Our wholesalers supply electricians who wire homes and small offices. They need an empty flush-mount consumer unit enclosure with a door, for 24 modules; the electrician adds the devices and wires.

1. Volume is 50,000 a year. Aim for a unit cost under €12, tooling included.
2. It must enter a wall recess 272 wide, 350 high and 80 mm deep, hide the edge of one cut up to 285 x 355, and stand at most 30 mm proud. Mass at most 1.6 kg.
3. Devices are 18 mm wide per module and 90 tall, on IEC 60715 top-hat rail, 35 x 7.5. Their noses are 45 high. Shoulders reach 44 and toggles, near mid-height, 70 ahead of the rail's face.
4. Units hold 16 to 24 modules. Unused places must be closed.
5. Neutral and earth each need terminals for at least 10 wires up to 16 mm² (5.3 across) and a stranded feed up to 50 mm² (9.1 across), from left or right. Rating 125 A, 230/400 V; clearance 5.5 mm, creepage 6.3 mm.
6. Conduits of 16 and 25 mm arrive from all four sides, 25 and 32 from behind. Unused entries stay shut. A 12 mm cable must cross behind a full row.
7. The door hangs left or right from the same stock, opens at least 120° with a 5 to 25 N pull, and bears 40 N down on its open edge. Shut, it hides all screws.
8. Loads: 100 N push on the middle of the front, 100 N pull on a device, 150 N screwdriver push on a terminal, 190 N pull on a feed.
9. IP41 in the wall; insulated all round (class II). Glow wire: 960 °C for supports of live metal, 850 °C in the wall, 650 °C in the room.
10. The electrician must be able to set it level without his own tool.
11. The maker is a plastics moulder with a small metal shop. Its moulds have no side-moving outer walls. Assembly is by hand with screwdrivers; no glue or welding.

The designer's answer:

**Fitting 24 modules into the recess**

One row of 24 is 24 x 18 = 432 mm wide, and the recess is 272. Three rows of eight, with 46 mm between 90 mm devices for wires, need 3 x 90 + 2 x 46 = 362 mm, and the recess is 350. Two rows of twelve are 216 wide. At 136 mm pitch they leave the same 46 mm between devices, with room for a terminal bar above and below.

The depth adds up from the back: floor 1.6, cable way 14.9, rail 7.5, space for devices 74, door 2. That makes 100 mm: 77 in the wall and 23 in the room. The front is bowed, so at 12 mm from a row's centre line the space is about 73, still enough for 70 mm toggles.

**Choices weighed**

| Question | Chosen | Alternative and why it loses |
|---|---|---|
| Shell | moulded ABS | 1 mm steel: about 0.30 m² x 7.85 kg/m² = 2.4 kg, over the limit, and not insulating |
| Support of live bars | separate glass-filled polyamide carriers | whole box in that polyamide: 960 °C is needed only under the bars, and the dearer resin would go into the largest moulding |
| Hinge | pivots moulded on the cover, snapped into the door | steel pin: extra part, and its long hole needs a side core |
| Catch | the door's own thin rim | separate spring latch or magnet: more parts and handling |
| Part-filled rows | blanks that fold off | loose fillers: a bag of parts to pack and lose |

The cost aim decides the second, third and fourth rows.

**A tub with no side cores**

The box's flange is 270 x 348, which leaves 1 mm a side in the smallest recess. Walls are 1.6 mm with 1.5° of draft. The 16 side and end entries are pockets open to the back edge, so the mould pulls straight. Their inner steps are 20 and 28 wide, for 16 and 25 mm conduit, closed by a 1 mm skin. Eight round plugs, inside scores 26 and 33 across, hang on 0.6 mm of floor.

Under the rails the floor rises only at their ends. Between those seats a way about 197 x 15 stays open for cables. Four 10 x 5.5 slots take the wall screws. A bought vial snaps into a cradle in the floor, so the electrician can set the box true.

Left bare, the wall screws' heads would lie inside the box, where a loose live wire could carry mains voltage through them into the wall. So a collar 7 high stands round each slot, with room for a head 10 across and 4 high, and an insulating cap snaps onto it. A smooth collar would let the cap work loose, so a ring inside the cap catches 0.3 under two beads on the collar. From the cap's edge to the head the way is 6 up the skirt, 1 across the collar and 2 down: 9 mm, where 6.3 is asked. Moulding the beads takes two openings through the floor under each cap's skirt. Through one of them the way to the screw is 1.6 down and 6 along the floor's back, 7.6 mm. The electrician prises the caps off to drive the screws and presses them back.

**Rails pulled by a device**

A 100 N pull midway between screws 218 apart gives 100 x 218 / 4 = 5,450 N·mm. The hat section has a modulus of about 73 mm³, so the stress is about 75 MPa, against a tensile strength of at least 270 for DX51D. The strip needs no slots, only a hole at each end.

**Terminals for 125 A**

The feed sets the bar's height: 1.75 mm below the hole, a 9.5 hole for the 9.1 wire, and 4.75 of thread above it make 16. A 12 mm bar would leave 2.5 mm in all above and below the hole. The bar is 10 wide and 140 long, with twelve 5.5 mm branch holes and a feed hole near each end.

With the feeds outermost, the full current never has to pass a feed hole. The smallest section it meets, at a branch hole, is 10 x (16 − 5.5) − 4 x 4.75 = 86 mm², so the density is 125 / 86 = 1.45 A/mm².

Each carrier bridges two pedestals that run into the box's end wall. With 150 N in the middle of the 153 mm between pedestals, the moment is 5,740 N·mm. The skirted section's modulus is about 130 mm³, so it sees about 45 MPa without help from the brass; this polyamide bears about 100 when moist.

**A cover for any mix of devices**

Each window starts 145 mm wide, for eight modules. Four 9 mm blanks at each end open it to 217. A blank hangs on one score with 0.6 mm left and a 2 mm tab at each end. Ribs behind the window's long edges stop 0.5 mm short of the devices' shoulders.

Four screws sit in wells, their heads 1 mm below the panel and behind the door. Windows and screws are symmetric about the centre, so cover and door turn half round for a left-hand door.

**A door with its own hinge and spring**

The pivots are 4.5 across and 3 long, in 4.7 seats behind 4.1 mouths. The lips that narrow each mouth are 1.5 long and stop 1.75 short of the cup that ties the jaws, so they can spring.

40 N on the open edge, 290 from the axis, is carried by lugs about 160 apart: 73 N each. With that load 1.6 mm out, the pivot's root sees about 13 MPa.

The free rim is 1 mm thick where the rest is 2. Two beads inside it reach 1.1 mm under the panel's edge, with a 45° releasing ramp. I estimate about 15 N to open, and 8 to 23 N over the mouldings' scatter.

The open door comes to rest on the building's wall. Its face then stands 23 − 17.5 = 5.5 beyond the axis, which leaves 12 mm to fall over 285, or 2.4°: about 182° in all.

**Pieces and how they are made**

| Piece | Count | Material | Process | What it asks |
|---|---|---|---|---|
| Box | 1 | ABS V0 | injection moulding | draft, pockets open to the back, openings under the level's barbs and the collars' beads |
| Cover | 1 | ABS V0 | injection moulding | hollow bands, core passing under pivots and into catch seats |
| Door | 1 | ABS V0 | injection moulding | two small bars through the core form the beads; the pivot seats' lips spring off the core, to be tried in the mould |
| Screw cap | 4 | ABS V0 | injection moulding | a ring 0.4 deep inside, stripped off the core; to be tried in the mould |
| DIN rail | 2 | galvanised steel DX51D | punched, roll-formed | 0.8 inside radius, holes clear of bends |
| Bar carrier | 2 | PA6-GF30 V0 | injection moulding | even walls, cored boss |
| Terminal bar | 2 | brass C360, nickel-plated | sawn, drilled, tapped | stock drill sizes |

At 50,000 a year I expect the moulds to pay for the folded-in hinge, catch and blanks. Bought parts are the 8 x 26 vial and 42 screws: eight 4.2 x 16, four 4.2 x 13, two 3.5 x 30, 24 M4 x 10 and four M6 x 16.

**Assembly from the front**

1. Snap the vial into the box and the four caps onto their collars.
2. Screw down the rails.
3. Fit bars and terminal screws to the carriers, then screw the carriers in.
4. Snap the open door onto the cover's pivots.
5. Lay the cover on and drive its four screws.

**Check against the brief**

- 1, cost: not costed. Material, moulding, metalwork, bought parts, assembly and the moulds' share must be added up against €12 before release. ABS for the large mouldings, and a hinge and catch without separate parts, serve it.
- 2, recess and projection: met, 270 x 348 x 77 in the wall and 23 proud. The 295 x 366 cover hides a 285 x 355 cut if the box is centred within 2 mm. Mass: met, 1.39 kg, of which the brass bars are about 0.29.
- 3, devices: met; 46 mm windows, 44.5 to the cover's ribs, about 73 to the door.
- 4, 16 to 24 modules: met in size; the force to fold off a blank is to be tested.
- 5, terminals: met, twelve branches and a feed at either end. The nearest other metal is a carrier screw's head, 85 − 4 − 70 = 11 mm from the bar, against 6.3. Heating at 125 A is to be tested.
- 6, entries: met, once the broken edge round a floor plug is trimmed; 14.9 mm behind the rails.
- 7, door: either hand, hidden screws and 120° are met. Opening force and the lugs under 40 N are to be tested.
- 8, loads: to be tested. The rail and carrier have margin on paper; screws in plastic and the clamped feed need proof. I estimate that the cover gives about 3 mm under 100 N. That would land its ribs on the devices' shoulders, 0.5 behind, so it needs stiffer ribs or proof that the devices bear it. Shut, the door takes this push first; how far it bends towards the toggles, about 3 mm behind it, is still to be worked out.
- 9, IP41: to be tested. The door's rims lie 0.2 off the panel beside the bands and about 0.6 off it at the hinge side; the free rim lies in a rebate with 0.7 to 0.8 of clearance. Class II depends on the floor's openings, named below, and on the four caps over the wall screws' heads, which keep a loose live wire at least 7.6 mm away where 6.3 is asked; the electrician must press them back. Class II with the caps on, and glow wire: to be tested.
- 10, level: met; the vial shows the tilt, and the 10 mm slots give a 5 mm screw 5 mm of travel to correct it.
- 11, maker: met for the assembly, and for the moulds except the cap's ring and the lips of the door's pivot seats, which must spring off their cores and are yet to be tried; roll-forming and nickel-plating may have to be bought in.

Trade-offs that I accept: the cover has no depth adjustment, so the box must be packed flush with the finished wall. Moulding the level's barbs leaves two slots about 2 x 9.5 in the floor, and the collars' beads leave eight of 1.7 x 4.5 under the caps' skirts, which only the wall closes. That last point stays open: a loose live wire could touch the wall through them, so the floor needs a backing over these ten openings, unless the buyer, who is still to be asked, lets the wall close them. Off the wall, the door's end stop bears only a light push. There are no vents, so heat with full rows also needs a test.

design.py (build123d, millimetres) builds the pieces and their assembly, and ends with product, the parts list, where each made piece names the folder of its shop programs. Its other words: bodies: what moves as one, the first standing still; joins: how the copies of a body hold; joints: a tree, each at 0 in the pose drawn; holds_by: the pair that keeps a setting, or hand, or load; stops: copies that meet at the end of a range; order: each copy with the way it comes from, and how far; show: about six seconds of the product at work; stands: false if it is held, hung or bolted down; mounted: what a wall, door or bench holds; yearly: how many are made in a year; spec: the ratings, loads, sizes and flows of such a product; tools: tool points with their payload.

FILE: design.py
"""Flush-mount consumer unit enclosure: two rows of twelve modules behind a side-hung door.

Box, cover and door share one frame: X across, Y up, Z out of the wall, z = 0 on the wall's face.
"""
from functools import cache
from math import cos, radians, sin, sqrt, tan

from build123d import *


WIDTH, HEIGHT, DEPTH = 295, 366, 100
WALL, BOX_WALL, RIB, PLAY = 2, 1.6, 1.2, 0.25
DRAFT, RIB_DRAFT, SHUT_OFF = 1.5, 0.5, 3

# The bowed front that cover and door share; heights are above the wall
CROWN, TIP, KNEE_Y, BOW_R = 23, 6.5, 74, 200
CORNER_R, EDGE_R, BAND_TAPER = 7, 4.5, 1.5

# Cover
PANEL_Z, BAND_Y, BAND_DRAFT = 7, 139.5, 1
ROW_PITCH = 136
RECESS, RECESS_FLOOR, RECESS_DEPTH = (228, 87), (219, 63), 10
MODULE, WINDOW_H, WINDOW_PLAY = 18, 46, 1  # DIN 43880 modular devices, nose 45 high
OPEN_MODULES, BLANKS = 8, 4  # half-module blanks at each end of a window
SCORE_W, SCORE_DRAFT, SLOT_DRAFT, TAB_W = 1, 12, 5, 2
WEB, SKIN = 0.6, 1  # what is left to break under a score and in a cable entry
SCREW_X, SCREW_Y, WELL_D, WELL_Z, WELL_HOLE = 128, 113, 9, 2.5, 5.2
STIFFENERS_Y, GUIDE_L, GUIDE_GAP = (-14, 0, 14), 8, 0.6
STIFFENER_Z = -8.5  # just clear of the devices' shoulders, 44 ahead of the rail

# Hinge and door
HINGE_X, HINGE_Z = 142.5, 17.5
LEAF_L, LEAF_R, LEAF_DRAFT = 156, 4.3, 1
PIVOT_D, PIVOT_L, PIVOT_PLAY, JAW_GAP, JAW_LEAD = 4.5, 3, 0.2, 4.1, 8  # moulded pivots, snapped into the lugs
JAW_LIP = 1.5  # the length of the lips that hold a pivot in
NOTCH_GAP, DOOR_GAP, DOOR_Z = 0.6, 0.8, 7.2  # the gap to the bands takes the door's sag
DRIP_SLOPE = 4  # the rims beside the bands shed drips to the front
LUG_FOOT, LUG_TOP, LUG_KNEE, HEM_L, HEM_Z = 10.5, 13, 12.5, 134, 18
CUP_R, CUP_Z = 4, 13.5
SCOOP_R, SCOOP_DEPTH, SCOOP_Z = 22, 3.5, 19.5
DOOR_ANGLE = 118
DOOR_STOP = 184.5  # the notch's edge on the leaf

# Catch: the door's thin free rim drops into a rebate, and is the spring of the two beads inside it
RIM_T, LEDGE_W, LEDGE_Z, LIP_T = 1, 2, 2.5, 0.5
BEAD_Y, BEAD_L, BEAD_PLAY, BEAD_R = 55, 4, 1.5, 0.4
BEAD_GRIP, BEAD_LEAD, BEAD_RAMP = 1.2, 30, 45  # twice the scatter of the two mouldings; opens at about 15 N

# Box; its outline is given at the mouth
BOX_DEPTH = DEPTH - CROWN
BOX_PLAN = [(120, 130), (130, 130), (130, 150), (96, 171.5)]
FLANGE_PLAN = [(135, 150), (97, 174)]  # enters a recess of 272 x 350
SIDE_RIBS_Y, SIDE_RIB_ROOT = (-92.5, -49.5, 0, 49.5, 92.5), 2.4
SIDE_POCKETS = [(26, 34, 34), (115, 26, 26)]  # place to either side, width, height; for conduit 25 and 16
END_POCKETS = [(19, 26, 26), (55, 34, 60)]  # the tall ones lead a feed straight into its terminal
POCKET_DEPTH, POCKET_STEP = 4.5, 3
KNOCKOUTS, KNOCKOUT_Y = {-56: 26, -20: 33, 20: 33, 56: 26}, 121  # for conduit 25 and 32
SEAT_W, SEAT_H, SEAT_DRAFT = 29, 8, 5
SEAT_X, BED_PITCH, PEDESTAL = 100, 18, 15
ANCHOR_X, ANCHOR_Y, ANCHOR_SLOT, ANCHOR_PAD = 109, 143, (10, 5.5), 4  # for 5 mm wall screws
COLLAR_D, COLLAR_H, CAP_SKIRT = 18.4, 7, 6  # round the wall screws' heads, to 10 across and 4 high
CAP_GRIP, CAP_PLAY, CAP_LAND, CAP_BEAD_Z, CAP_SLOT = 0.3, 0.1, 0.8, 3.2, (1.7, 4.5)  # the collar's beads, and the openings under them
BOSS_D, PILOT_D, PILOT_L, CLEAR_D = 8.6, 3.3, 15, 4.8
VIAL_D, VIAL_L, VIAL_X, VIAL_Z = 8, 26, -70, -65
CLIP_L, CLIP_T, CLIP_BARB, CLIP_GRIP, CLIP_LEAD, SADDLE_X = 8, 1.6, 0.8, 0.15, 3, 9

# DIN rail, IEC 60715 TH 35 x 7.5
RAIL_W, RAIL_H, RAIL_TROUGH, RAIL_T, RAIL_R = 35, 7.5, 27, 1, 0.8
RAIL_Z = -60.5  # leaves 73 for the toggles between the rail's face and the shut door
RAIL_L, RAIL_SCREW_X = 228, 109

# Neutral and earth bars on their carriers, with the wire holes level with the devices' terminals
BAR_L, BAR_W, BAR_H, BAR_Y, BAR_HOLE, LEAD_IN = 140, 10, 16, 147, 3.9, 0.4
FEED_X, FEED_D, FEED_Z, FEED_M, FEED_PITCH = 62, 9.5, 6.5, 6, 1  # IEC 60228 stranded to 50 mm2, 9.1 across
WAY_D, WAY_Z, WAY_M, WAY_PITCH = 5.5, 8.5, 4, 0.7  # to 16 mm2, 5.3 across
WAYS, WAY_STEP = 6, 8.5  # on each side of the fixing screw
CARRIER_Z, CARRIER_SCREW_X, CARRIER_W, TRAY_L, SKIRT = -40, 85, 17, 150, 10
BAR_BOSS_D, BAR_PILOT_D, BAR_PILOT_L = 7, 2.8, 15

# Pan-head screws: diameter, length, head diameter, head height, tip diameter, length of the point
FIXING, RAIL_SCREW, BAR_SCREW = (4.2, 16, 8, 3.5, 0.8, 3.4), (4.2, 13, 8, 3.5, 0.8, 3.4), (3.5, 30, 6.6, 2.9, 0.7, 2.8)
WAY_SCREW, FEED_SCREW = (WAY_M, 10, 8, 3.1, 3.1, 0.5), (FEED_M, 16, 12, 4.6, 4.8, 0.6)

LEAN, RAMP = tan(radians(DRAFT)), tan(radians(BEAD_RAMP))
FLOOR_Z = BOX_WALL - BOX_DEPTH
WINDOW_Z = PANEL_Z - RECESS_DEPTH
OPEN_W, BLANK_W = OPEN_MODULES * MODULE + WINDOW_PLAY, MODULE / 2
NOTCH_X, NOTCH_L = HINGE_X - LEAF_R - NOTCH_GAP, LEAF_L + 2 * PLAY
CUP_Y = NOTCH_L / 2 + PIVOT_L + PLAY
LIP_X, LIP_Z, PAD_Z = LEDGE_W - WIDTH / 2, PANEL_Z - LIP_T, HEM_Z - PLAY
ROWS = [(0, ROW_PITCH / 2), (0, -ROW_PITCH / 2)]
BEADS = [(0, BEAD_Y), (0, -BEAD_Y)]
WAYS_X = [side * (k + 1) * WAY_STEP for side in (-1, 1) for k in range(WAYS)]
FEEDS_X = [-FEED_X, FEED_X]
UPWARD = (Align.CENTER, Align.CENTER, Align.MIN)


def corners(x, y, z=0):
    return [(sx * x, sy * y, z) for sy in (1, -1) for sx in (-1, 1)]


def all_round(quarter):
    """An outline that is symmetric both ways, from its upper right quarter."""
    half = quarter + [(-x, y) for x, y in reversed(quarter)]
    return half + [(-x, -y) for x, y in half]


def drafted(length, width, z, height, draft=DRAFT):
    """A block that narrows as it rises from the level z (or hangs, if height is negative)."""
    with BuildPart() as block:
        with BuildSketch(Plane.XY.offset(z)):
            Rectangle(length, width)
        extrude(amount=height, taper=draft)
    return block.part


def post(d, z, height, draft=RIB_DRAFT):
    """The same, round."""
    with BuildPart() as cone:
        with BuildSketch(Plane.XY.offset(z)):
            Circle(d / 2)
        extrude(amount=height, taper=draft)
    return cone.part


def span(length, width=2 * WIDTH, draft=RIB_DRAFT, top=CROWN + 1):
    """A drafted block that stands on the wall, this long and wide at the hinge's axis."""
    flare = 2 * HINGE_Z * tan(radians(draft))
    return Pos(HINGE_X) * drafted(width + flare, length + flare, 0, top, draft)


@cache
def bowed(inset, wider=0):
    """The whole front with the door shut; with an inset, the room inside it, which may be wider to the left."""
    half = (WIDTH + wider) / 2
    with BuildPart() as front:
        with BuildSketch() as plan:
            Polygon(*all_round([(half, BAND_Y + CORNER_R), (half - BAND_TAPER, HEIGHT / 2)]), align=None)
            if inset:
                offset(amount=-inset, kind=Kind.INTERSECTION)
            rows = plan.vertices().group_by(Axis.Y)
            fillet(rows[0] + rows[-1], CORNER_R - inset)
            columns = plan.vertices().group_by(Axis.X)
            fillet(columns[0] + columns[-1], BOW_R - inset)
        extrude(amount=CROWN + 1, taper=DRAFT)
        with BuildSketch(Plane.YZ.shift_origin((0, 0, -inset))) as bow:
            Polygon(*all_round([(HEIGHT / 2, TIP), (KNEE_Y, CROWN)]), align=None)
            fillet(bow.vertices().group_by(Axis.Y)[-1], BOW_R - inset)
        extrude(amount=WIDTH, both=True, mode=Mode.INTERSECT)
        face = front.faces().filter_by(lambda f: f.normal_at().Z > 0.9)
        fillet(face.edges().filter_by(lambda e: abs(e.center().X) > 1 or abs(e.center().Y) > BAND_Y), EDGE_R - inset)
    return Pos(-wider / 2) * front.part


def under_panel(inset):
    """All that lies behind the panel's face, up to the rebate's wall."""
    return Pos(LIP_X + inset + WIDTH) * drafted(2 * WIDTH, 2 * HEIGHT, PANEL_Z - inset, -PANEL_Z, -SHUT_OFF)


def cover_body(inset):
    """The front, cut down between its two bands to the panel and the rebate beside it."""
    with BuildPart() as body:
        add(bowed(inset))
        add(drafted(2 * WIDTH, 2 * (BAND_Y + inset), LEDGE_Z - inset, CROWN, -BAND_DRAFT) - under_panel(inset), mode=Mode.SUBTRACT)
    return body.part


def recess(behind):
    """The dish round a window, or its back."""
    with BuildPart() as dish:
        for (width, height), z in ((RECESS, PANEL_Z), (RECESS_FLOOR, WINDOW_Z)):
            with BuildSketch(Plane.XY.offset(z - behind)):
                Rectangle(width + behind, height + behind)
        loft(ruled=True)
    return dish.part


def leaf(inset, length):
    """The hinge leaf: round about the axis, widening down to the panel."""
    r, foot = LEAF_R - inset, PANEL_Z - inset
    flare = r + (HINGE_Z - foot) * tan(radians(LEAF_DRAFT))
    with BuildPart() as bar:
        with BuildSketch(Plane.XZ.shift_origin((HINGE_X, 0, 0))):
            with BuildLine():
                flanks = Polyline((-r, HINGE_Z), (-flare, foot), (flare, foot), (r, HINGE_Z))
                ThreePointArc(flanks @ 1, (0, HINGE_Z + r), flanks @ 0)
            make_face()
        extrude(amount=length, both=True)
        add(span(length), mode=Mode.INTERSECT)
    return bar.part


def on_axis(d, length):
    """A round bar on the hinge's axis."""
    return Pos(HINGE_X, 0, HINGE_Z) * Cylinder(d / 2, length, rotation=(90, 0, 0), mode=Mode.PRIVATE)


def under_pivots():
    """The room that the mould's core takes below the pivots, through the panel."""
    return span(LEAF_L + 2 * PIVOT_L, PIVOT_D, SHUT_OFF, HINGE_Z) - span(LEAF_L)


def bead_seat():
    """A window in the rebate's wall, cored from behind; its roof is the releasing ramp."""
    with BuildPart() as seat:
        with BuildSketch(Plane.XZ.shift_origin((LIP_X, 0, 0))):
            Polygon((-WALL, 0), (LIP_Z * RAMP, 0), (-WALL, LIP_Z + WALL / RAMP), align=None)
        extrude(amount=BEAD_L, both=True)
        add(drafted(2 * WIDTH, BEAD_L + 2 * BEAD_PLAY, 0, PANEL_Z, SHUT_OFF) & under_panel(0), mode=Mode.INTERSECT)
    return seat.part


def make_cover():
    with BuildPart() as cover:
        add(cover_body(0))
        add(cover_body(WALL), mode=Mode.SUBTRACT)

        # A rib all round lands on the box's flange
        with BuildPart():
            with BuildSketch():
                Polygon(*all_round(FLANGE_PLAN), align=None)
                offset(amount=-1, kind=Kind.INTERSECTION)
                offset(amount=-RIB, kind=Kind.INTERSECTION, mode=Mode.SUBTRACT)
            extrude(amount=CROWN, taper=-RIB_DRAFT)
            add(cover_body(WALL / 2), mode=Mode.INTERSECT)

        # Ribs between the windows rest on the flange, and four guides enter the box's corners
        back = PANEL_Z - WALL
        with Locations(*[(0, y) for y in STIFFENERS_Y]):
            add(drafted(2 * (FLANGE_PLAN[0][0] - 1 - RIB / 2), RIB, back, -back, RIB_DRAFT))
            add(drafted(2 * (BOX_PLAN[0][0] - BOX_WALL - GUIDE_GAP), RIB, back, STIFFENER_Z - back, RIB_DRAFT))
        with Locations(*corners(BOX_PLAN[1][0] - BOX_WALL - GUIDE_GAP - GUIDE_L / 2, BOX_PLAN[1][1] + BOX_WALL + GUIDE_GAP + RIB / 2)):
            add(drafted(GUIDE_L, RIB, back, -RECESS_DEPTH, RIB_DRAFT))

        # Device windows; each blank is slotted at its ends but for a tab, and folds off along its score
        with Locations(*ROWS):
            add(recess(WALL))
            add(recess(0), mode=Mode.SUBTRACT)
            Box(OPEN_W, WINDOW_H, DEPTH, mode=Mode.SUBTRACT)
            with Locations(*[(side * (OPEN_W / 2 + (k + 1) * BLANK_W), 0) for side in (-1, 1) for k in range(BLANKS)]):
                add(drafted(SCORE_W, WINDOW_H + SCORE_W, WINDOW_Z, WEB - WALL, SCORE_DRAFT), mode=Mode.SUBTRACT)
            with GridLocations(OPEN_W + BLANKS * BLANK_W, WINDOW_H, 2, 2):
                add(drafted(BLANKS * BLANK_W + SCORE_W, SCORE_W, WINDOW_Z, -WALL, SLOT_DRAFT), mode=Mode.SUBTRACT)
                with Locations((0, 0, WINDOW_Z - WALL)), GridLocations(BLANK_W, 0, BLANKS, 1):
                    Box(TAB_W, SCORE_W, WEB, align=UPWARD)

        # A rib behind each long edge of a window closes the gap to the devices' shoulders
        with Locations(*ROWS), GridLocations(0, WINDOW_H + SCORE_W + 2 * RIB, 1, 2):
            add(drafted(RECESS_FLOOR[0], RIB, WINDOW_Z - WALL, STIFFENER_Z - WINDOW_Z + WALL, RIB_DRAFT))

        # Screw wells
        with Locations(*corners(SCREW_X, SCREW_Y)):
            add(post(WELL_D + 2 * RIB, 0, PANEL_Z - WALL / 2, -DRAFT))
            add(post(WELL_D, WELL_Z, PANEL_Z, -DRAFT), mode=Mode.SUBTRACT)
            Hole(WELL_HOLE / 2)

        # The hinge leaf is hollow, with a pivot on each end
        add(leaf(0, LEAF_L))
        add(under_pivots(), mode=Mode.SUBTRACT)
        add(on_axis(PIVOT_D, LEAF_L + 2 * PIVOT_L))
        add(leaf(WALL, LEAF_L - 2 * WALL), mode=Mode.SUBTRACT)

        with Locations(*BEADS):
            add(bead_seat(), mode=Mode.SUBTRACT)
    return cover.part


def scoop(inset):
    """The finger's room behind the door's free edge; with an inset, its wall too."""
    return Pos(SCOOP_DEPTH - SCOOP_R - WIDTH / 2) * post(2 * (SCOOP_R + inset), LEDGE_Z, SCOOP_Z + inset - LEDGE_Z, -RIB_DRAFT if inset else RIB_DRAFT)


def door_body(inset):
    """The front between the bands; its free rim is thinner than the rest."""
    with BuildPart() as body:
        for height, draft in ((CROWN, DRIP_SLOPE), (LEDGE_Z - DOOR_Z, 0)):
            add(drafted(2 * WIDTH, 2 * (BAND_Y - DOOR_GAP - inset), DOOR_Z, height, draft))
        add(bowed(inset, inset * (1 - RIM_T / WALL)), mode=Mode.INTERSECT)
        add(scoop(inset), mode=Mode.SUBTRACT)
    return body.part


def under_door():
    """Only the free rim drops into the rebate; the others lie close on the panel, and beyond the hinge they are rounded about its axis."""
    r, step = HINGE_Z - DOOR_Z, RIM_T + PLAY - WIDTH / 2
    with BuildPart() as gap:
        with BuildSketch(Plane.XZ):
            Polygon((step - PLAY / 2, 0), (WIDTH, 0), (WIDTH, HINGE_Z - r / 2), (HINGE_X, HINGE_Z - r / 2), (HINGE_X, DOOR_Z),
                    (step, DOOR_Z), align=None)
            with Locations((HINGE_X, HINGE_Z)):
                Circle(r, mode=Mode.SUBTRACT)
        extrude(amount=HEIGHT, both=True)
    return gap.part


def jaws():
    """The pivots' seats in the lugs, open to the back through a narrower mouth."""
    seat = (PIVOT_D + PIVOT_PLAY) / 2
    neck = sqrt(seat ** 2 - (JAW_GAP / 2) ** 2) + PLAY
    with BuildPart() as slot:
        with BuildSketch(Plane.XZ.shift_origin((HINGE_X, 0, HINGE_Z))):
            half = [(JAW_GAP / 2, 0), (JAW_GAP / 2, -neck), (seat + PLAY / 2, -neck - (seat + PLAY / 2 - JAW_GAP / 2) / tan(radians(JAW_LEAD))), (seat + PLAY, -HINGE_Z)]
            Polygon(*[(-x, z) for x, z in half], *reversed(half), align=None)
            Circle(seat)
        extrude(amount=CUP_Y, both=True)

        # The lips stop short of the cup, so that they can spring over the pivot and off the mould's core
        with BuildSketch(Plane.XZ.shift_origin((HINGE_X, 0, HINGE_Z)).offset(CUP_Y)):
            Polygon((-seat, 0), (-seat - PLAY, -HINGE_Z), (seat + PLAY, -HINGE_Z), (seat, 0), align=None)
        extrude(amount=NOTCH_L / 2 + JAW_LIP - CUP_Y)
        mirror(about=Plane.XZ)
    return slot.part


def bead():
    """The catch inside the door's free rim: a lead-in below, a releasing ramp above."""
    root, tip, z = RIM_T / 2 - WIDTH / 2, LIP_X + BEAD_GRIP, LIP_Z - BEAD_GRIP / RAMP - PLAY / 2
    with BuildPart() as nib:
        with BuildSketch(Plane.XZ) as side:
            Polygon((root, LEDGE_Z), (tip - (z - LEDGE_Z) * tan(radians(BEAD_LEAD)), LEDGE_Z), (tip, z), (root, z + (tip - root) / RAMP), align=None)
            fillet(side.vertices().sort_by(Axis.X)[-1], BEAD_R)
        extrude(amount=BEAD_L / 2, both=True)
    return nib.part


def make_door():
    with BuildPart() as door:
        add(door_body(0))
        add(door_body(WALL), mode=Mode.SUBTRACT)

        # The notch for the leaf: a lug at each end, a cup behind it that ties its jaws together, and a hem between the lugs
        with BuildPart():
            with BuildSketch(Plane.XZ.shift_origin((WIDTH / 2, 0, 0))):
                Polygon((0, PANEL_Z), (-WALL, PANEL_Z), (-LUG_FOOT, LUG_KNEE), (-LUG_TOP, CROWN), (0, CROWN), align=None)
            extrude(amount=HEIGHT / 2, both=True)
            add(drafted(2 * WIDTH, NOTCH_L + 2 * WALL, CROWN, -CROWN, RIB_DRAFT), mode=Mode.INTERSECT)
            with Locations((HINGE_X + CUP_R, 0)):
                add(drafted(4 * CUP_R, 2 * (CUP_Y + RIB), CUP_Z, CROWN, -RIB_DRAFT))
            add(span(HEM_L, draft=45, top=HEM_Z), mode=Mode.SUBTRACT)

            # A pad in the corner above each bead lets its slide lie low enough to pass under the hem
            with Locations(*BEADS), Locations((-WIDTH / 2, 0)):
                add(drafted(2 * (LEDGE_W + BEAD_GRIP), BEAD_L, PAD_Z, CROWN, -RIB_DRAFT))
            add(door_body(WALL / 2), mode=Mode.INTERSECT)
        with Locations((LUG_TOP, 0)):
            add(span(NOTCH_L, 2 * (HINGE_X + LUG_TOP - NOTCH_X)), mode=Mode.SUBTRACT)
        add(jaws(), mode=Mode.SUBTRACT)
        add(under_door(), mode=Mode.SUBTRACT)
        with Locations(*BEADS):
            add(bead())
    return door.part


def pocket(width, depth, length):
    """A round-ended recess at the back edge of a wall that faces +X; its floor leans with the wall."""
    with BuildPart() as hollow:
        with BuildSketch(Plane.YZ.shift_origin((0, 0, -BOX_DEPTH)).offset(-depth)) as arch:
            Trapezoid(width, length, 90 - DRAFT, align=(Align.CENTER, Align.MIN))
            fillet(arch.vertices().group_by(Axis.Y)[-1], width / 2 - length * LEAN - 2 * PLAY)
        extrude(amount=2 * POCKET_DEPTH + depth)
        with Locations((POCKET_DEPTH - depth / 2, 0)):
            add(drafted(2 * POCKET_DEPTH + depth, 2 * width, -BOX_DEPTH, BOX_DEPTH), mode=Mode.INTERSECT)
    return hollow.part


def tub(inset):
    """The box's outside; with an inset, the room inside it."""
    side_x, end_y = BOX_PLAN[0][0] - BOX_DEPTH * LEAN, BOX_PLAN[-1][1] - BOX_DEPTH * LEAN
    with BuildPart() as body:
        with BuildSketch():
            Polygon(*all_round(BOX_PLAN), align=None)
            if inset:
                offset(amount=-inset, kind=Kind.INTERSECTION)
        extrude(amount=inset - BOX_DEPTH, taper=DRAFT)
        if inset:
            fillet(body.edges().group_by(Axis.Z)[0], inset / 2)

        # The floor rises under the rails' ends only, and wires pass behind the rails between them
        with Locations(*corners(side_x, ROW_PITCH / 2)):
            add(drafted(2 * (side_x - SEAT_X + inset), SEAT_W + 2 * inset, -BOX_DEPTH, SEAT_H + inset, SEAT_DRAFT), mode=Mode.SUBTRACT)

        # Each end of a carrier lies on a pedestal that runs into the end wall, which takes a pull on the wires
        with Locations(*corners(CARRIER_SCREW_X, end_y)):
            size, top = PEDESTAL + 2 * inset, CARRIER_Z - BOX_WALL + inset
            add(drafted(size, size + 2 * (end_y - BAR_Y), -BOX_DEPTH, BOX_DEPTH + top, 2 * RIB_DRAFT), mode=Mode.SUBTRACT)

        # Two-stepped cable entries; the inner step is a thin skin to cut out
        for turn, reach, pockets in ((0, side_x, SIDE_POCKETS), (90, end_y, END_POCKETS)):
            for along, width, height in pockets:
                with Locations(Rot(Z=turn), Rot(Z=turn + 180)), Locations((reach, along), (reach, -along)):
                    add(pocket(width + 2 * inset, POCKET_DEPTH / 2 + inset, height + POCKET_STEP + inset), mode=Mode.SUBTRACT)
                    add(pocket(width + 2 * (inset - POCKET_STEP), POCKET_DEPTH + min(inset, SKIN), height + inset), mode=Mode.SUBTRACT)
    return body.part


def side_rib():
    """A stiffener on the side wall, growing from the back edge out under the flange."""
    inner = BOX_PLAN[0][0] - BOX_WALL / 2
    sections = ((-BOX_WALL, inner, FLANGE_PLAN[0][0] - 1, SIDE_RIB_ROOT), (-BOX_DEPTH, inner - BOX_DEPTH * LEAN, inner, SKIN))
    with BuildPart() as rib:
        for z, x0, x1, thickness in sections:
            with BuildSketch(Plane((x0, 0, z))):
                Rectangle(x1 - x0, thickness, align=(Align.MIN, Align.CENTER))
        loft(ruled=True)
    return rib.part


def barb_tip():
    """Where a barb bears on the vial, across from its axis and above the wall; it is drawn into the vial, to press."""
    y = VIAL_D / 2 - CLIP_BARB
    return y, VIAL_Z + sqrt((VIAL_D / 2 - CLIP_GRIP) ** 2 - y ** 2)


def under_barbs():
    """The room that the mould's cavity half takes under the two barbs, through the floor."""
    tip, z = barb_tip()
    flank, flare = (VIAL_D + PLAY) / 2, (z + BOX_DEPTH) * tan(radians(SHUT_OFF))
    with BuildPart() as blades:
        with BuildSketch(Plane.YZ):
            Polygon((tip - flare, -BOX_DEPTH), (flank + PLAY, -BOX_DEPTH), (flank, z - CLIP_BARB), (tip, z), align=None)
            mirror(about=Plane.YZ)
        extrude(amount=CLIP_L, both=True)
        add(drafted(CLIP_L + 2 * flare, VIAL_L, -BOX_DEPTH, BOX_DEPTH + z, SHUT_OFF), mode=Mode.INTERSECT)
    return Pos(VIAL_X) * blades.part


def cradle():
    """Two saddles, two end stops and two barbed fingers for the vial."""
    rise, (tip, z), flank = VIAL_Z - FLOOR_Z, barb_tip(), (VIAL_D + PLAY) / 2
    with BuildPart() as seat:
        with GridLocations(2 * SADDLE_X, 0, 2, 1):
            add(drafted(CLIP_T, VIAL_D + 2 * CLIP_T, FLOOR_Z, rise, RIB_DRAFT))
        with GridLocations(VIAL_L + CLIP_T + PLAY, 0, 2, 1):
            add(drafted(CLIP_T, VIAL_D, FLOOR_Z, rise + 1, RIB_DRAFT))
        with Locations((0, 0, VIAL_Z)):
            add(make_level(), mode=Mode.SUBTRACT)
        with BuildPart():
            with BuildSketch(Plane.YZ):
                Polygon((tip, FLOOR_Z), (flank + PLAY + CLIP_T, FLOOR_Z), (flank + CLIP_T - PLAY, z + CLIP_LEAD), (flank + PLAY, z + CLIP_LEAD),
                        (tip, z + CLIP_BARB / 2), align=None)
                mirror(about=Plane.YZ)
            extrude(amount=CLIP_L, both=True)
            add(drafted(CLIP_L, VIAL_L, FLOOR_Z, CROWN, RIB_DRAFT), mode=Mode.INTERSECT)
    return Pos(VIAL_X) * seat.part


def collar():
    """Stands round a wall screw's head, with two beads that hold the cap."""
    root, tip = (COLLAR_D - RIB) / 2, COLLAR_D / 2 + CAP_PLAY + CAP_GRIP
    with BuildPart() as ring:
        with BuildSketch(Plane.XZ.shift_origin((0, 0, FLOOR_Z + CAP_BEAD_Z))):
            Polygon((root, root - tip), (tip, 0), (tip, CAP_LAND), (root, CAP_LAND + tip - root), align=None)
        revolve(axis=Axis.Z)
        add(drafted(2 * COLLAR_D, CAP_SLOT[1] - 2 * PLAY, FLOOR_Z, COLLAR_H, RIB_DRAFT), mode=Mode.INTERSECT)
        add(post(COLLAR_D, FLOOR_Z, COLLAR_H))
        add(post(COLLAR_D - 2 * RIB, FLOOR_Z, COLLAR_H, -RIB_DRAFT), mode=Mode.SUBTRACT)
    return ring.part


def make_box():
    seat_z, side_x = FLOOR_Z + SEAT_H, BOX_PLAN[0][0] + RAIL_Z * LEAN - BOX_WALL / 2
    with BuildPart() as box:
        add(tub(0))
        with BuildSketch():
            Polygon(*all_round(FLANGE_PLAN), align=None)
        extrude(amount=-BOX_WALL, taper=DRAFT)
        with Locations(Rot(), Rot(Z=180)), Locations(*[(0, y) for y in SIDE_RIBS_Y]):
            add(side_rib())

        # Blind posts for the cover's screws, tied to the side walls
        with Locations(*corners(SCREW_X, SCREW_Y)):
            add(post(BOSS_D, 0, -PILOT_L - BOX_WALL))
        with Locations(*corners(BOX_PLAN[0][0], SCREW_Y)):
            add(drafted(2 * (SCREW_X - BOX_PLAN[0][0]), RIB + PLAY, 0, -PILOT_L, RIB_DRAFT))
        add(tub(BOX_WALL), mode=Mode.SUBTRACT)

        # Each end of a rail lies on two short ribs and a boss, whose end stands out behind
        with Locations(*corners((SEAT_X + side_x) / 2, ROW_PITCH / 2)), GridLocations(0, BED_PITCH, 1, 2):
            add(drafted(side_x - SEAT_X, RIB, RAIL_Z, seat_z - RAIL_Z, -RIB_DRAFT))
        with Locations(*corners(RAIL_SCREW_X, ROW_PITCH / 2)):
            add(post(BOSS_D, seat_z, RAIL_Z - seat_z))
            add(post(BOSS_D, seat_z, -BOX_DEPTH - seat_z))
            add(post(PILOT_D, RAIL_Z, FLOOR_Z - RAIL_Z), mode=Mode.SUBTRACT)

        # The carriers' bosses hang inside their pedestals
        with Locations(*corners(CARRIER_SCREW_X, BAR_Y)):
            add(post(BOSS_D, CARRIER_Z, -PILOT_L - BOX_WALL))
        with Locations(*corners(CARRIER_SCREW_X, BAR_Y, CARRIER_Z), *corners(SCREW_X, SCREW_Y)):
            add(post(PILOT_D, 0, -PILOT_L), mode=Mode.SUBTRACT)

        # A padded slot in each corner of the floor, to level the box by and screw it into its recess
        for pad, height, mode in ((ANCHOR_PAD, BOX_WALL / 2, Mode.ADD), (0, BOX_WALL, Mode.SUBTRACT)):
            with BuildSketch(Plane.XY.offset(FLOOR_Z)), Locations(*corners(ANCHOR_X, ANCHOR_Y)):
                SlotOverall(*(size + 2 * pad for size in ANCHOR_SLOT), rotation=90)
            extrude(amount=height, both=True, mode=mode)

        # A collar round each slot carries the cap over the wall screw's head; the mould's cavity half reaches its beads through the floor
        with Locations(*corners(ANCHOR_X, ANCHOR_Y)):
            add(collar())
        with Locations(*corners(ANCHOR_X, ANCHOR_Y)), GridLocations(COLLAR_D + 2 * (CAP_PLAY + CAP_GRIP), 0, 2, 1):
            add(drafted(*CAP_SLOT, -BOX_DEPTH, BOX_WALL + CAP_BEAD_Z - CAP_LAND, SHUT_OFF), mode=Mode.SUBTRACT)

        # Round knock-outs scored into the back, and the level's cradle
        with BuildSketch(Plane.XY.offset(-BOX_DEPTH)):
            for x, d in KNOCKOUTS.items():
                with Locations((x, KNOCKOUT_Y), (x, -KNOCKOUT_Y)):
                    Circle(d / 2)
                    Circle(d / 2 - RIB, mode=Mode.SUBTRACT)
        extrude(amount=BOX_WALL - WEB, taper=SCORE_DRAFT, mode=Mode.SUBTRACT)
        add(cradle())
        add(under_barbs(), mode=Mode.SUBTRACT)
    return box.part


def make_rail():
    side, lip = RAIL_TROUGH / 2, RAIL_H - RAIL_T
    half = [(side, 0), (side, lip), (RAIL_W / 2, lip), (RAIL_W / 2, RAIL_H), (side - RAIL_T, RAIL_H), (side - RAIL_T, RAIL_T)]
    with BuildPart() as rail:
        with BuildSketch(Plane.YZ) as hat:
            Polygon(*half, *[(-y, z) for y, z in reversed(half)], align=None)
            for z, r in ((0, RAIL_R + RAIL_T), (RAIL_T, RAIL_R), (lip, RAIL_R), (RAIL_H, RAIL_R + RAIL_T)):
                fillet(hat.vertices().filter_by(lambda v: abs(v.Y - z) < 0.01 and abs(v.X) <= side), r)
        extrude(amount=RAIL_L / 2, both=True)
        with GridLocations(2 * RAIL_SCREW_X, 0, 2, 1):
            Hole(CLEAR_D / 2)
    return rail.part


def make_carrier():
    # An insulating bridge for one bar, with an ear on each pedestal; cables pass under it
    with BuildPart() as carrier:
        with BuildSketch():
            SlotCenterToCenter(2 * CARRIER_SCREW_X, CARRIER_W)
        extrude(amount=WALL)
        for inset, mode in ((0, Mode.ADD), (WALL, Mode.SUBTRACT)):
            with BuildSketch():
                RectangleRounded(TRAY_L - 2 * inset, CARRIER_W - 2 * inset, 1.5 * WALL - inset)
            extrude(amount=-SKIRT, taper=-RIB_DRAFT if inset else RIB_DRAFT, mode=mode)
        with BuildSketch(Plane.XY.offset(WALL)):
            Rectangle(BAR_L + 2 * (PLAY + RIB), BAR_W + PLAY + 2 * RIB)
            Rectangle(BAR_L + 2 * PLAY, BAR_W + PLAY, mode=Mode.SUBTRACT)
        extrude(amount=RIB)
        add(post(BAR_BOSS_D, 0, -BAR_PILOT_L))
        add(post(BAR_PILOT_D, WALL, -BAR_PILOT_L), mode=Mode.SUBTRACT)
        with GridLocations(2 * CARRIER_SCREW_X, 0, 2, 1):
            Hole(CLEAR_D / 2)
    return carrier.part


def make_bar():
    # Fourteen ways, each a wire hole across and a tapped hole down into it; the feeds lie at the ends,
    # so that the current passes only branch holes, with 86 mm2 of brass round each
    with BuildPart() as bar:
        Box(BAR_L, BAR_W, BAR_H, align=UPWARD)
        Hole(BAR_HOLE / 2)
        for places, d, z, thread in ((WAYS_X, WAY_D, WAY_Z, WAY_M), (FEEDS_X, FEED_D, FEED_Z, FEED_M)):
            with Locations(Rot(), Rot(Z=180)), Locations(Plane.XZ.offset(BAR_W / 2)), Locations(*[(x, z) for x in places]):
                CounterSinkHole(d / 2, d / 2 + LEAD_IN, BAR_W, 90)
            with Locations(*[(x, 0, BAR_H) for x in places]):
                Hole(thread / 2, BAR_H - z)
    return bar.part


def make_cap():
    # An insulating lid over a wall screw's head; it lands on the collar, and a ring inside its skirt catches under the beads
    tip, bore = COLLAR_D / 2 + CAP_PLAY, COLLAR_D / 2 + CAP_GRIP + 2 * CAP_PLAY
    z, ramp, lean = CAP_BEAD_Z - COLLAR_H - CAP_GRIP - CAP_PLAY, bore - tip, CAP_SKIRT * tan(radians(RIB_DRAFT))
    with BuildPart() as lid:
        with BuildSketch(Plane.XZ):
            Polygon((0, 0), (bore - lean, 0), (bore, z + ramp), (tip, z), (tip, z - CAP_LAND), (bore, z - CAP_LAND - ramp),
                    (bore, -CAP_SKIRT), (bore + RIB, -CAP_SKIRT), (bore + RIB - lean, RIB), (0, RIB), align=None)
        revolve(axis=Axis.Z)
    return lid.part


def make_level():
    # A sealed vial; its liquid, bubble and rings are left out
    with BuildPart() as vial:
        Cylinder(VIAL_D / 2, VIAL_L, rotation=(0, 90, 0))
    return vial.part


def make_screw(d, length, head_d, head_h, tip_d, point):
    with BuildPart() as screw:
        with BuildSketch(Plane.XZ) as half:
            shank = [(0, -length), (tip_d / 2, -length), (d / 2, point - length), (d / 2, 0)]
            Polygon(*shank, (head_d / 2, 0), (head_d / 2, head_h), (0, head_h), align=None)
            fillet(half.vertices().group_by(Axis.Y)[-1].sort_by(Axis.X)[-1], head_h / 2)
        revolve(axis=Axis.Z)
        with BuildSketch(Plane.XZ, Plane.YZ):
            Polygon((-d / 2, head_h), (-d / 8, head_h / 3), (d / 8, head_h / 3), (d / 2, head_h), align=None)
        extrude(amount=d / 9, both=True, mode=Mode.SUBTRACT)
    return screw.part


# The box's frame on the wall, and in it the open door and the neutral (upper) and earth (lower) bars
ON_WALL = Location((0, 0, HEIGHT / 2), (90, 0, 0))
SWUNG = ON_WALL * Pos(HINGE_X, 0, HINGE_Z) * Rot(Y=DOOR_ANGLE) * Pos(-HINGE_X, 0, -HINGE_Z)
CARRIERS = [ON_WALL * Pos(0, y, CARRIER_Z) for y in (BAR_Y, -BAR_Y)]
BARS = [carrier * Pos(Z=WALL) for carrier in CARRIERS]

# Terminal screws are backed out until the wire holes are clear
WAY_SCREWS = [bar * Pos(x, 0, WAY_Z + WAY_D / 2 + WAY_SCREW[1]) for bar in BARS for x in WAYS_X]
FEED_SCREWS = [bar * Pos(x, 0, FEED_Z + FEED_D / 2 + FEED_SCREW[1]) for bar in BARS for x in FEEDS_X]

if __name__ == "__main__":
    rail, carrier, bar, cap = make_rail(), make_carrier(), make_bar(), make_cap()
    fixing, rail_screw, bar_screw, way_screw, feed_screw = (make_screw(*s) for s in (FIXING, RAIL_SCREW, BAR_SCREW, WAY_SCREW, FEED_SCREW))
    assembly = Compound(children=[
        ON_WALL * make_box(),  # Box-1
        ON_WALL * make_cover(),  # Cover-1
        SWUNG * make_door(),  # Door-1
        ON_WALL * Pos(VIAL_X, 0, VIAL_Z) * make_level(),  # Spirit level-1
        *[ON_WALL * Pos(at) * cap for at in corners(ANCHOR_X, ANCHOR_Y, FLOOR_Z + COLLAR_H)],  # Screw cap
        *[ON_WALL * Pos(*row, RAIL_Z) * rail for row in ROWS],  # DIN rail
        *[place * carrier for place in CARRIERS],  # Bar carrier
        *[place * bar for place in BARS],  # Terminal bar
        *[place * Pos(Z=BAR_H) * bar_screw for place in BARS],  # Bar screw
        *[place * way_screw for place in WAY_SCREWS],  # Terminal screw
        *[place * feed_screw for place in FEED_SCREWS],  # Feed screw
        *[ON_WALL * Pos(at) * rail_screw for at in corners(RAIL_SCREW_X, ROW_PITCH / 2, RAIL_Z + RAIL_T)],  # Rail screw
        *[ON_WALL * Pos(at) * fixing for at in corners(CARRIER_SCREW_X, BAR_Y, CARRIER_Z + WALL)],  # Carrier screw
        *[ON_WALL * Pos(at) * fixing for at in corners(SCREW_X, SCREW_Y, WELL_Z)],  # Cover screw
    ])


def copies(name, count, first=1):
    return [f"{name}-{first + k}" for k in range(count)]


def from_front(names, travel):
    return {"put": names, "from": [0, -1, 0], "travel": travel}


def terminal_block(n):
    return {"group": f"block {n + 1}", "steps": [
        {"put": [f"Bar carrier-{n + 1}"]},
        from_front([f"Terminal bar-{n + 1}"], 20),
        from_front([f"Bar screw-{n + 1}"], 30),
        from_front(copies("Terminal screw", len(WAYS_X), 1 + n * len(WAYS_X)) + copies("Feed screw", 2, 1 + 2 * n), 20)]}


def clamps(name, places, screw, pitch, hole):
    """Each terminal screw runs in until its tip meets the far side of the wire hole, or right out of the bar."""
    ends = (-hole / 2 - sqrt(hole ** 2 - screw[4] ** 2) / 2, BAR_H / 2)
    return [{"name": copy.lower(), "type": "screw", "on": "housing", "moves": copy, "at": list(place.position), "axis": [0, -1, 0],
             "pitch": pitch, "range": [round(360 * end / pitch) for end in ends], "comes_out": True}
            for copy, place in zip(copies(name, len(places)), places)]


CLAMPS = clamps("Terminal screw", WAY_SCREWS, WAY_SCREW, WAY_PITCH, WAY_D) + clamps("Feed screw", FEED_SCREWS, FEED_SCREW, FEED_PITCH, FEED_D)

# A hand on the open door and on the cover, a breaker pulled off its rail, a screwdriver and the feed's pull test on a bar
LOADS = [{"on": "Door-1", "newtons": 41, "way": [0, 0, -1], "at": list((SWUNG * Pos(WALL - WIDTH / 2, BAND_Y / 2, HINGE_Z)).position)},
         {"on": "Cover-1", "newtons": 100, "way": [0, 1, 0], "at": [0, -PANEL_Z, HEIGHT / 2]},
         {"on": "DIN rail-1", "newtons": 100, "way": [0, -1, 0], "at": [0, -RAIL_Z, (HEIGHT + ROW_PITCH) / 2]},
         {"on": "Terminal bar-1", "newtons": 150, "way": [0, 1, 0], "at": list((BARS[0] * Pos(FEED_X, 0, BAR_H)).position)},
         {"on": "Terminal bar-2", "newtons": 190, "way": [0, 0, 1], "at": list((BARS[1] * Pos(FEED_X, 0, FEED_Z)).position)}]

product = {
    "name": "Flush-mount consumer unit enclosure, 24 modules",
    "yearly": 50000,
    "pieces": {
        "Box": {"folder": "box", "material": "ABS V0", "finish": "#8e9090 plastic"},
        "Cover": {"folder": "cover", "material": "ABS V0", "finish": "white plastic"},
        "Door": {"folder": "door", "material": "ABS V0", "finish": "white plastic"},
        "DIN rail": {"folder": "rail", "material": "galvanised steel DX51D", "finish": "zinc steel"},
        "Bar carrier": {"folder": "carrier", "material": "PA6-GF30 V0", "finish": "dark grey plastic"},
        "Terminal bar": {"folder": "bar", "material": "brass C360", "finish": "nickel"},
        "Screw cap": {"folder": "cap", "material": "ABS V0", "finish": "#8e9090 plastic"},
        "Spirit level": {"bought": "spirit level vial 8 x 26", "material": "acrylic", "finish": "red plastic", "grams": 1.5},
        "Bar screw": {"bought": "TAPPING 3.5x30", "finish": "zinc steel"},
        "Terminal screw": {"bought": "ISO7045 M4x10", "finish": "zinc steel"},
        "Feed screw": {"bought": "ISO7045 M6x16", "finish": "zinc steel"},
        "Rail screw": {"bought": "TAPPING 4.2x13", "finish": "zinc steel"},
        "Carrier screw": {"bought": "TAPPING 4.2x16", "finish": "zinc steel"},
        "Cover screw": {"bought": "TAPPING 4.2x16", "finish": "zinc steel"},
    },
    "bodies": {"housing": ["Box-1"], "door": ["Door-1"], **{clamp["moves"]: [clamp["moves"]] for clamp in CLAMPS}},
    "joins": [["Spirit level-1", "Box-1", "snap"], ["Door-1", "Cover-1", "snap"],
              *[[name, "Box-1", "snap"] for name in copies("Screw cap", 4)]],
    # The beads catch the shut door; open, it stays where the hand leaves it
    "joints": [{"name": "door", "type": "hinge", "on": "housing", "moves": "door", "at": [HINGE_X, -HINGE_Z, HEIGHT / 2], "axis": [0, 0, 1],
                "range": [-DOOR_ANGLE, DOOR_STOP - DOOR_ANGLE], "holds_by": "hand"}, *CLAMPS],
    # Once fitted, the door lands on the building's wall at 182 degrees, before the leaf can take a push
    "stops": [{"joint": "door", "at": end - DOOR_ANGLE, "between": ["Door-1", "Cover-1"]} for end in (0, DOOR_STOP)],
    "order": [
        {"put": ["Box-1"]},
        from_front(["Spirit level-1"], DEPTH),
        from_front(copies("Screw cap", 4), DEPTH),
        from_front(copies("DIN rail", 2), DEPTH),
        from_front(copies("Rail screw", 4), DEPTH),
        terminal_block(0), from_front(["@block 1"], DEPTH),
        terminal_block(1), from_front(["@block 2"], DEPTH),
        from_front(copies("Carrier screw", 4), DEPTH),
        {"group": "front", "steps": [
            {"put": ["Cover-1"]},
            {"put": ["Door-1"], "from": [sin(radians(DOOR_ANGLE)), -cos(radians(DOOR_ANGLE)), 0], "travel": 30}]},
        from_front(["@front"], 30),
        from_front(copies("Cover screw", 4), 40),
    ],
    "show": [{"move": {"door": -DOOR_ANGLE}, "seconds": 2}, {"move": {"door": 40}, "seconds": 2.5}, {"move": {"door": 0}, "seconds": 1.5}],
    "stands": False,
    "mounted": ["Box-1"],
    "spec": {"size": [None, None, HEIGHT], "grams": 1386, "volts": 400, "amps": 125, "hz": 50, "ka": 6, "watts_lost": 30, "ip": "IP41",
             "mates": [[name, "DIN rail"] for name in copies("DIN rail", 2)],
             "loads": LOADS,
             "swap": {"pull": [0, -1, 0], "grip": "Cover-1", "live": False, "tools": True}},
}
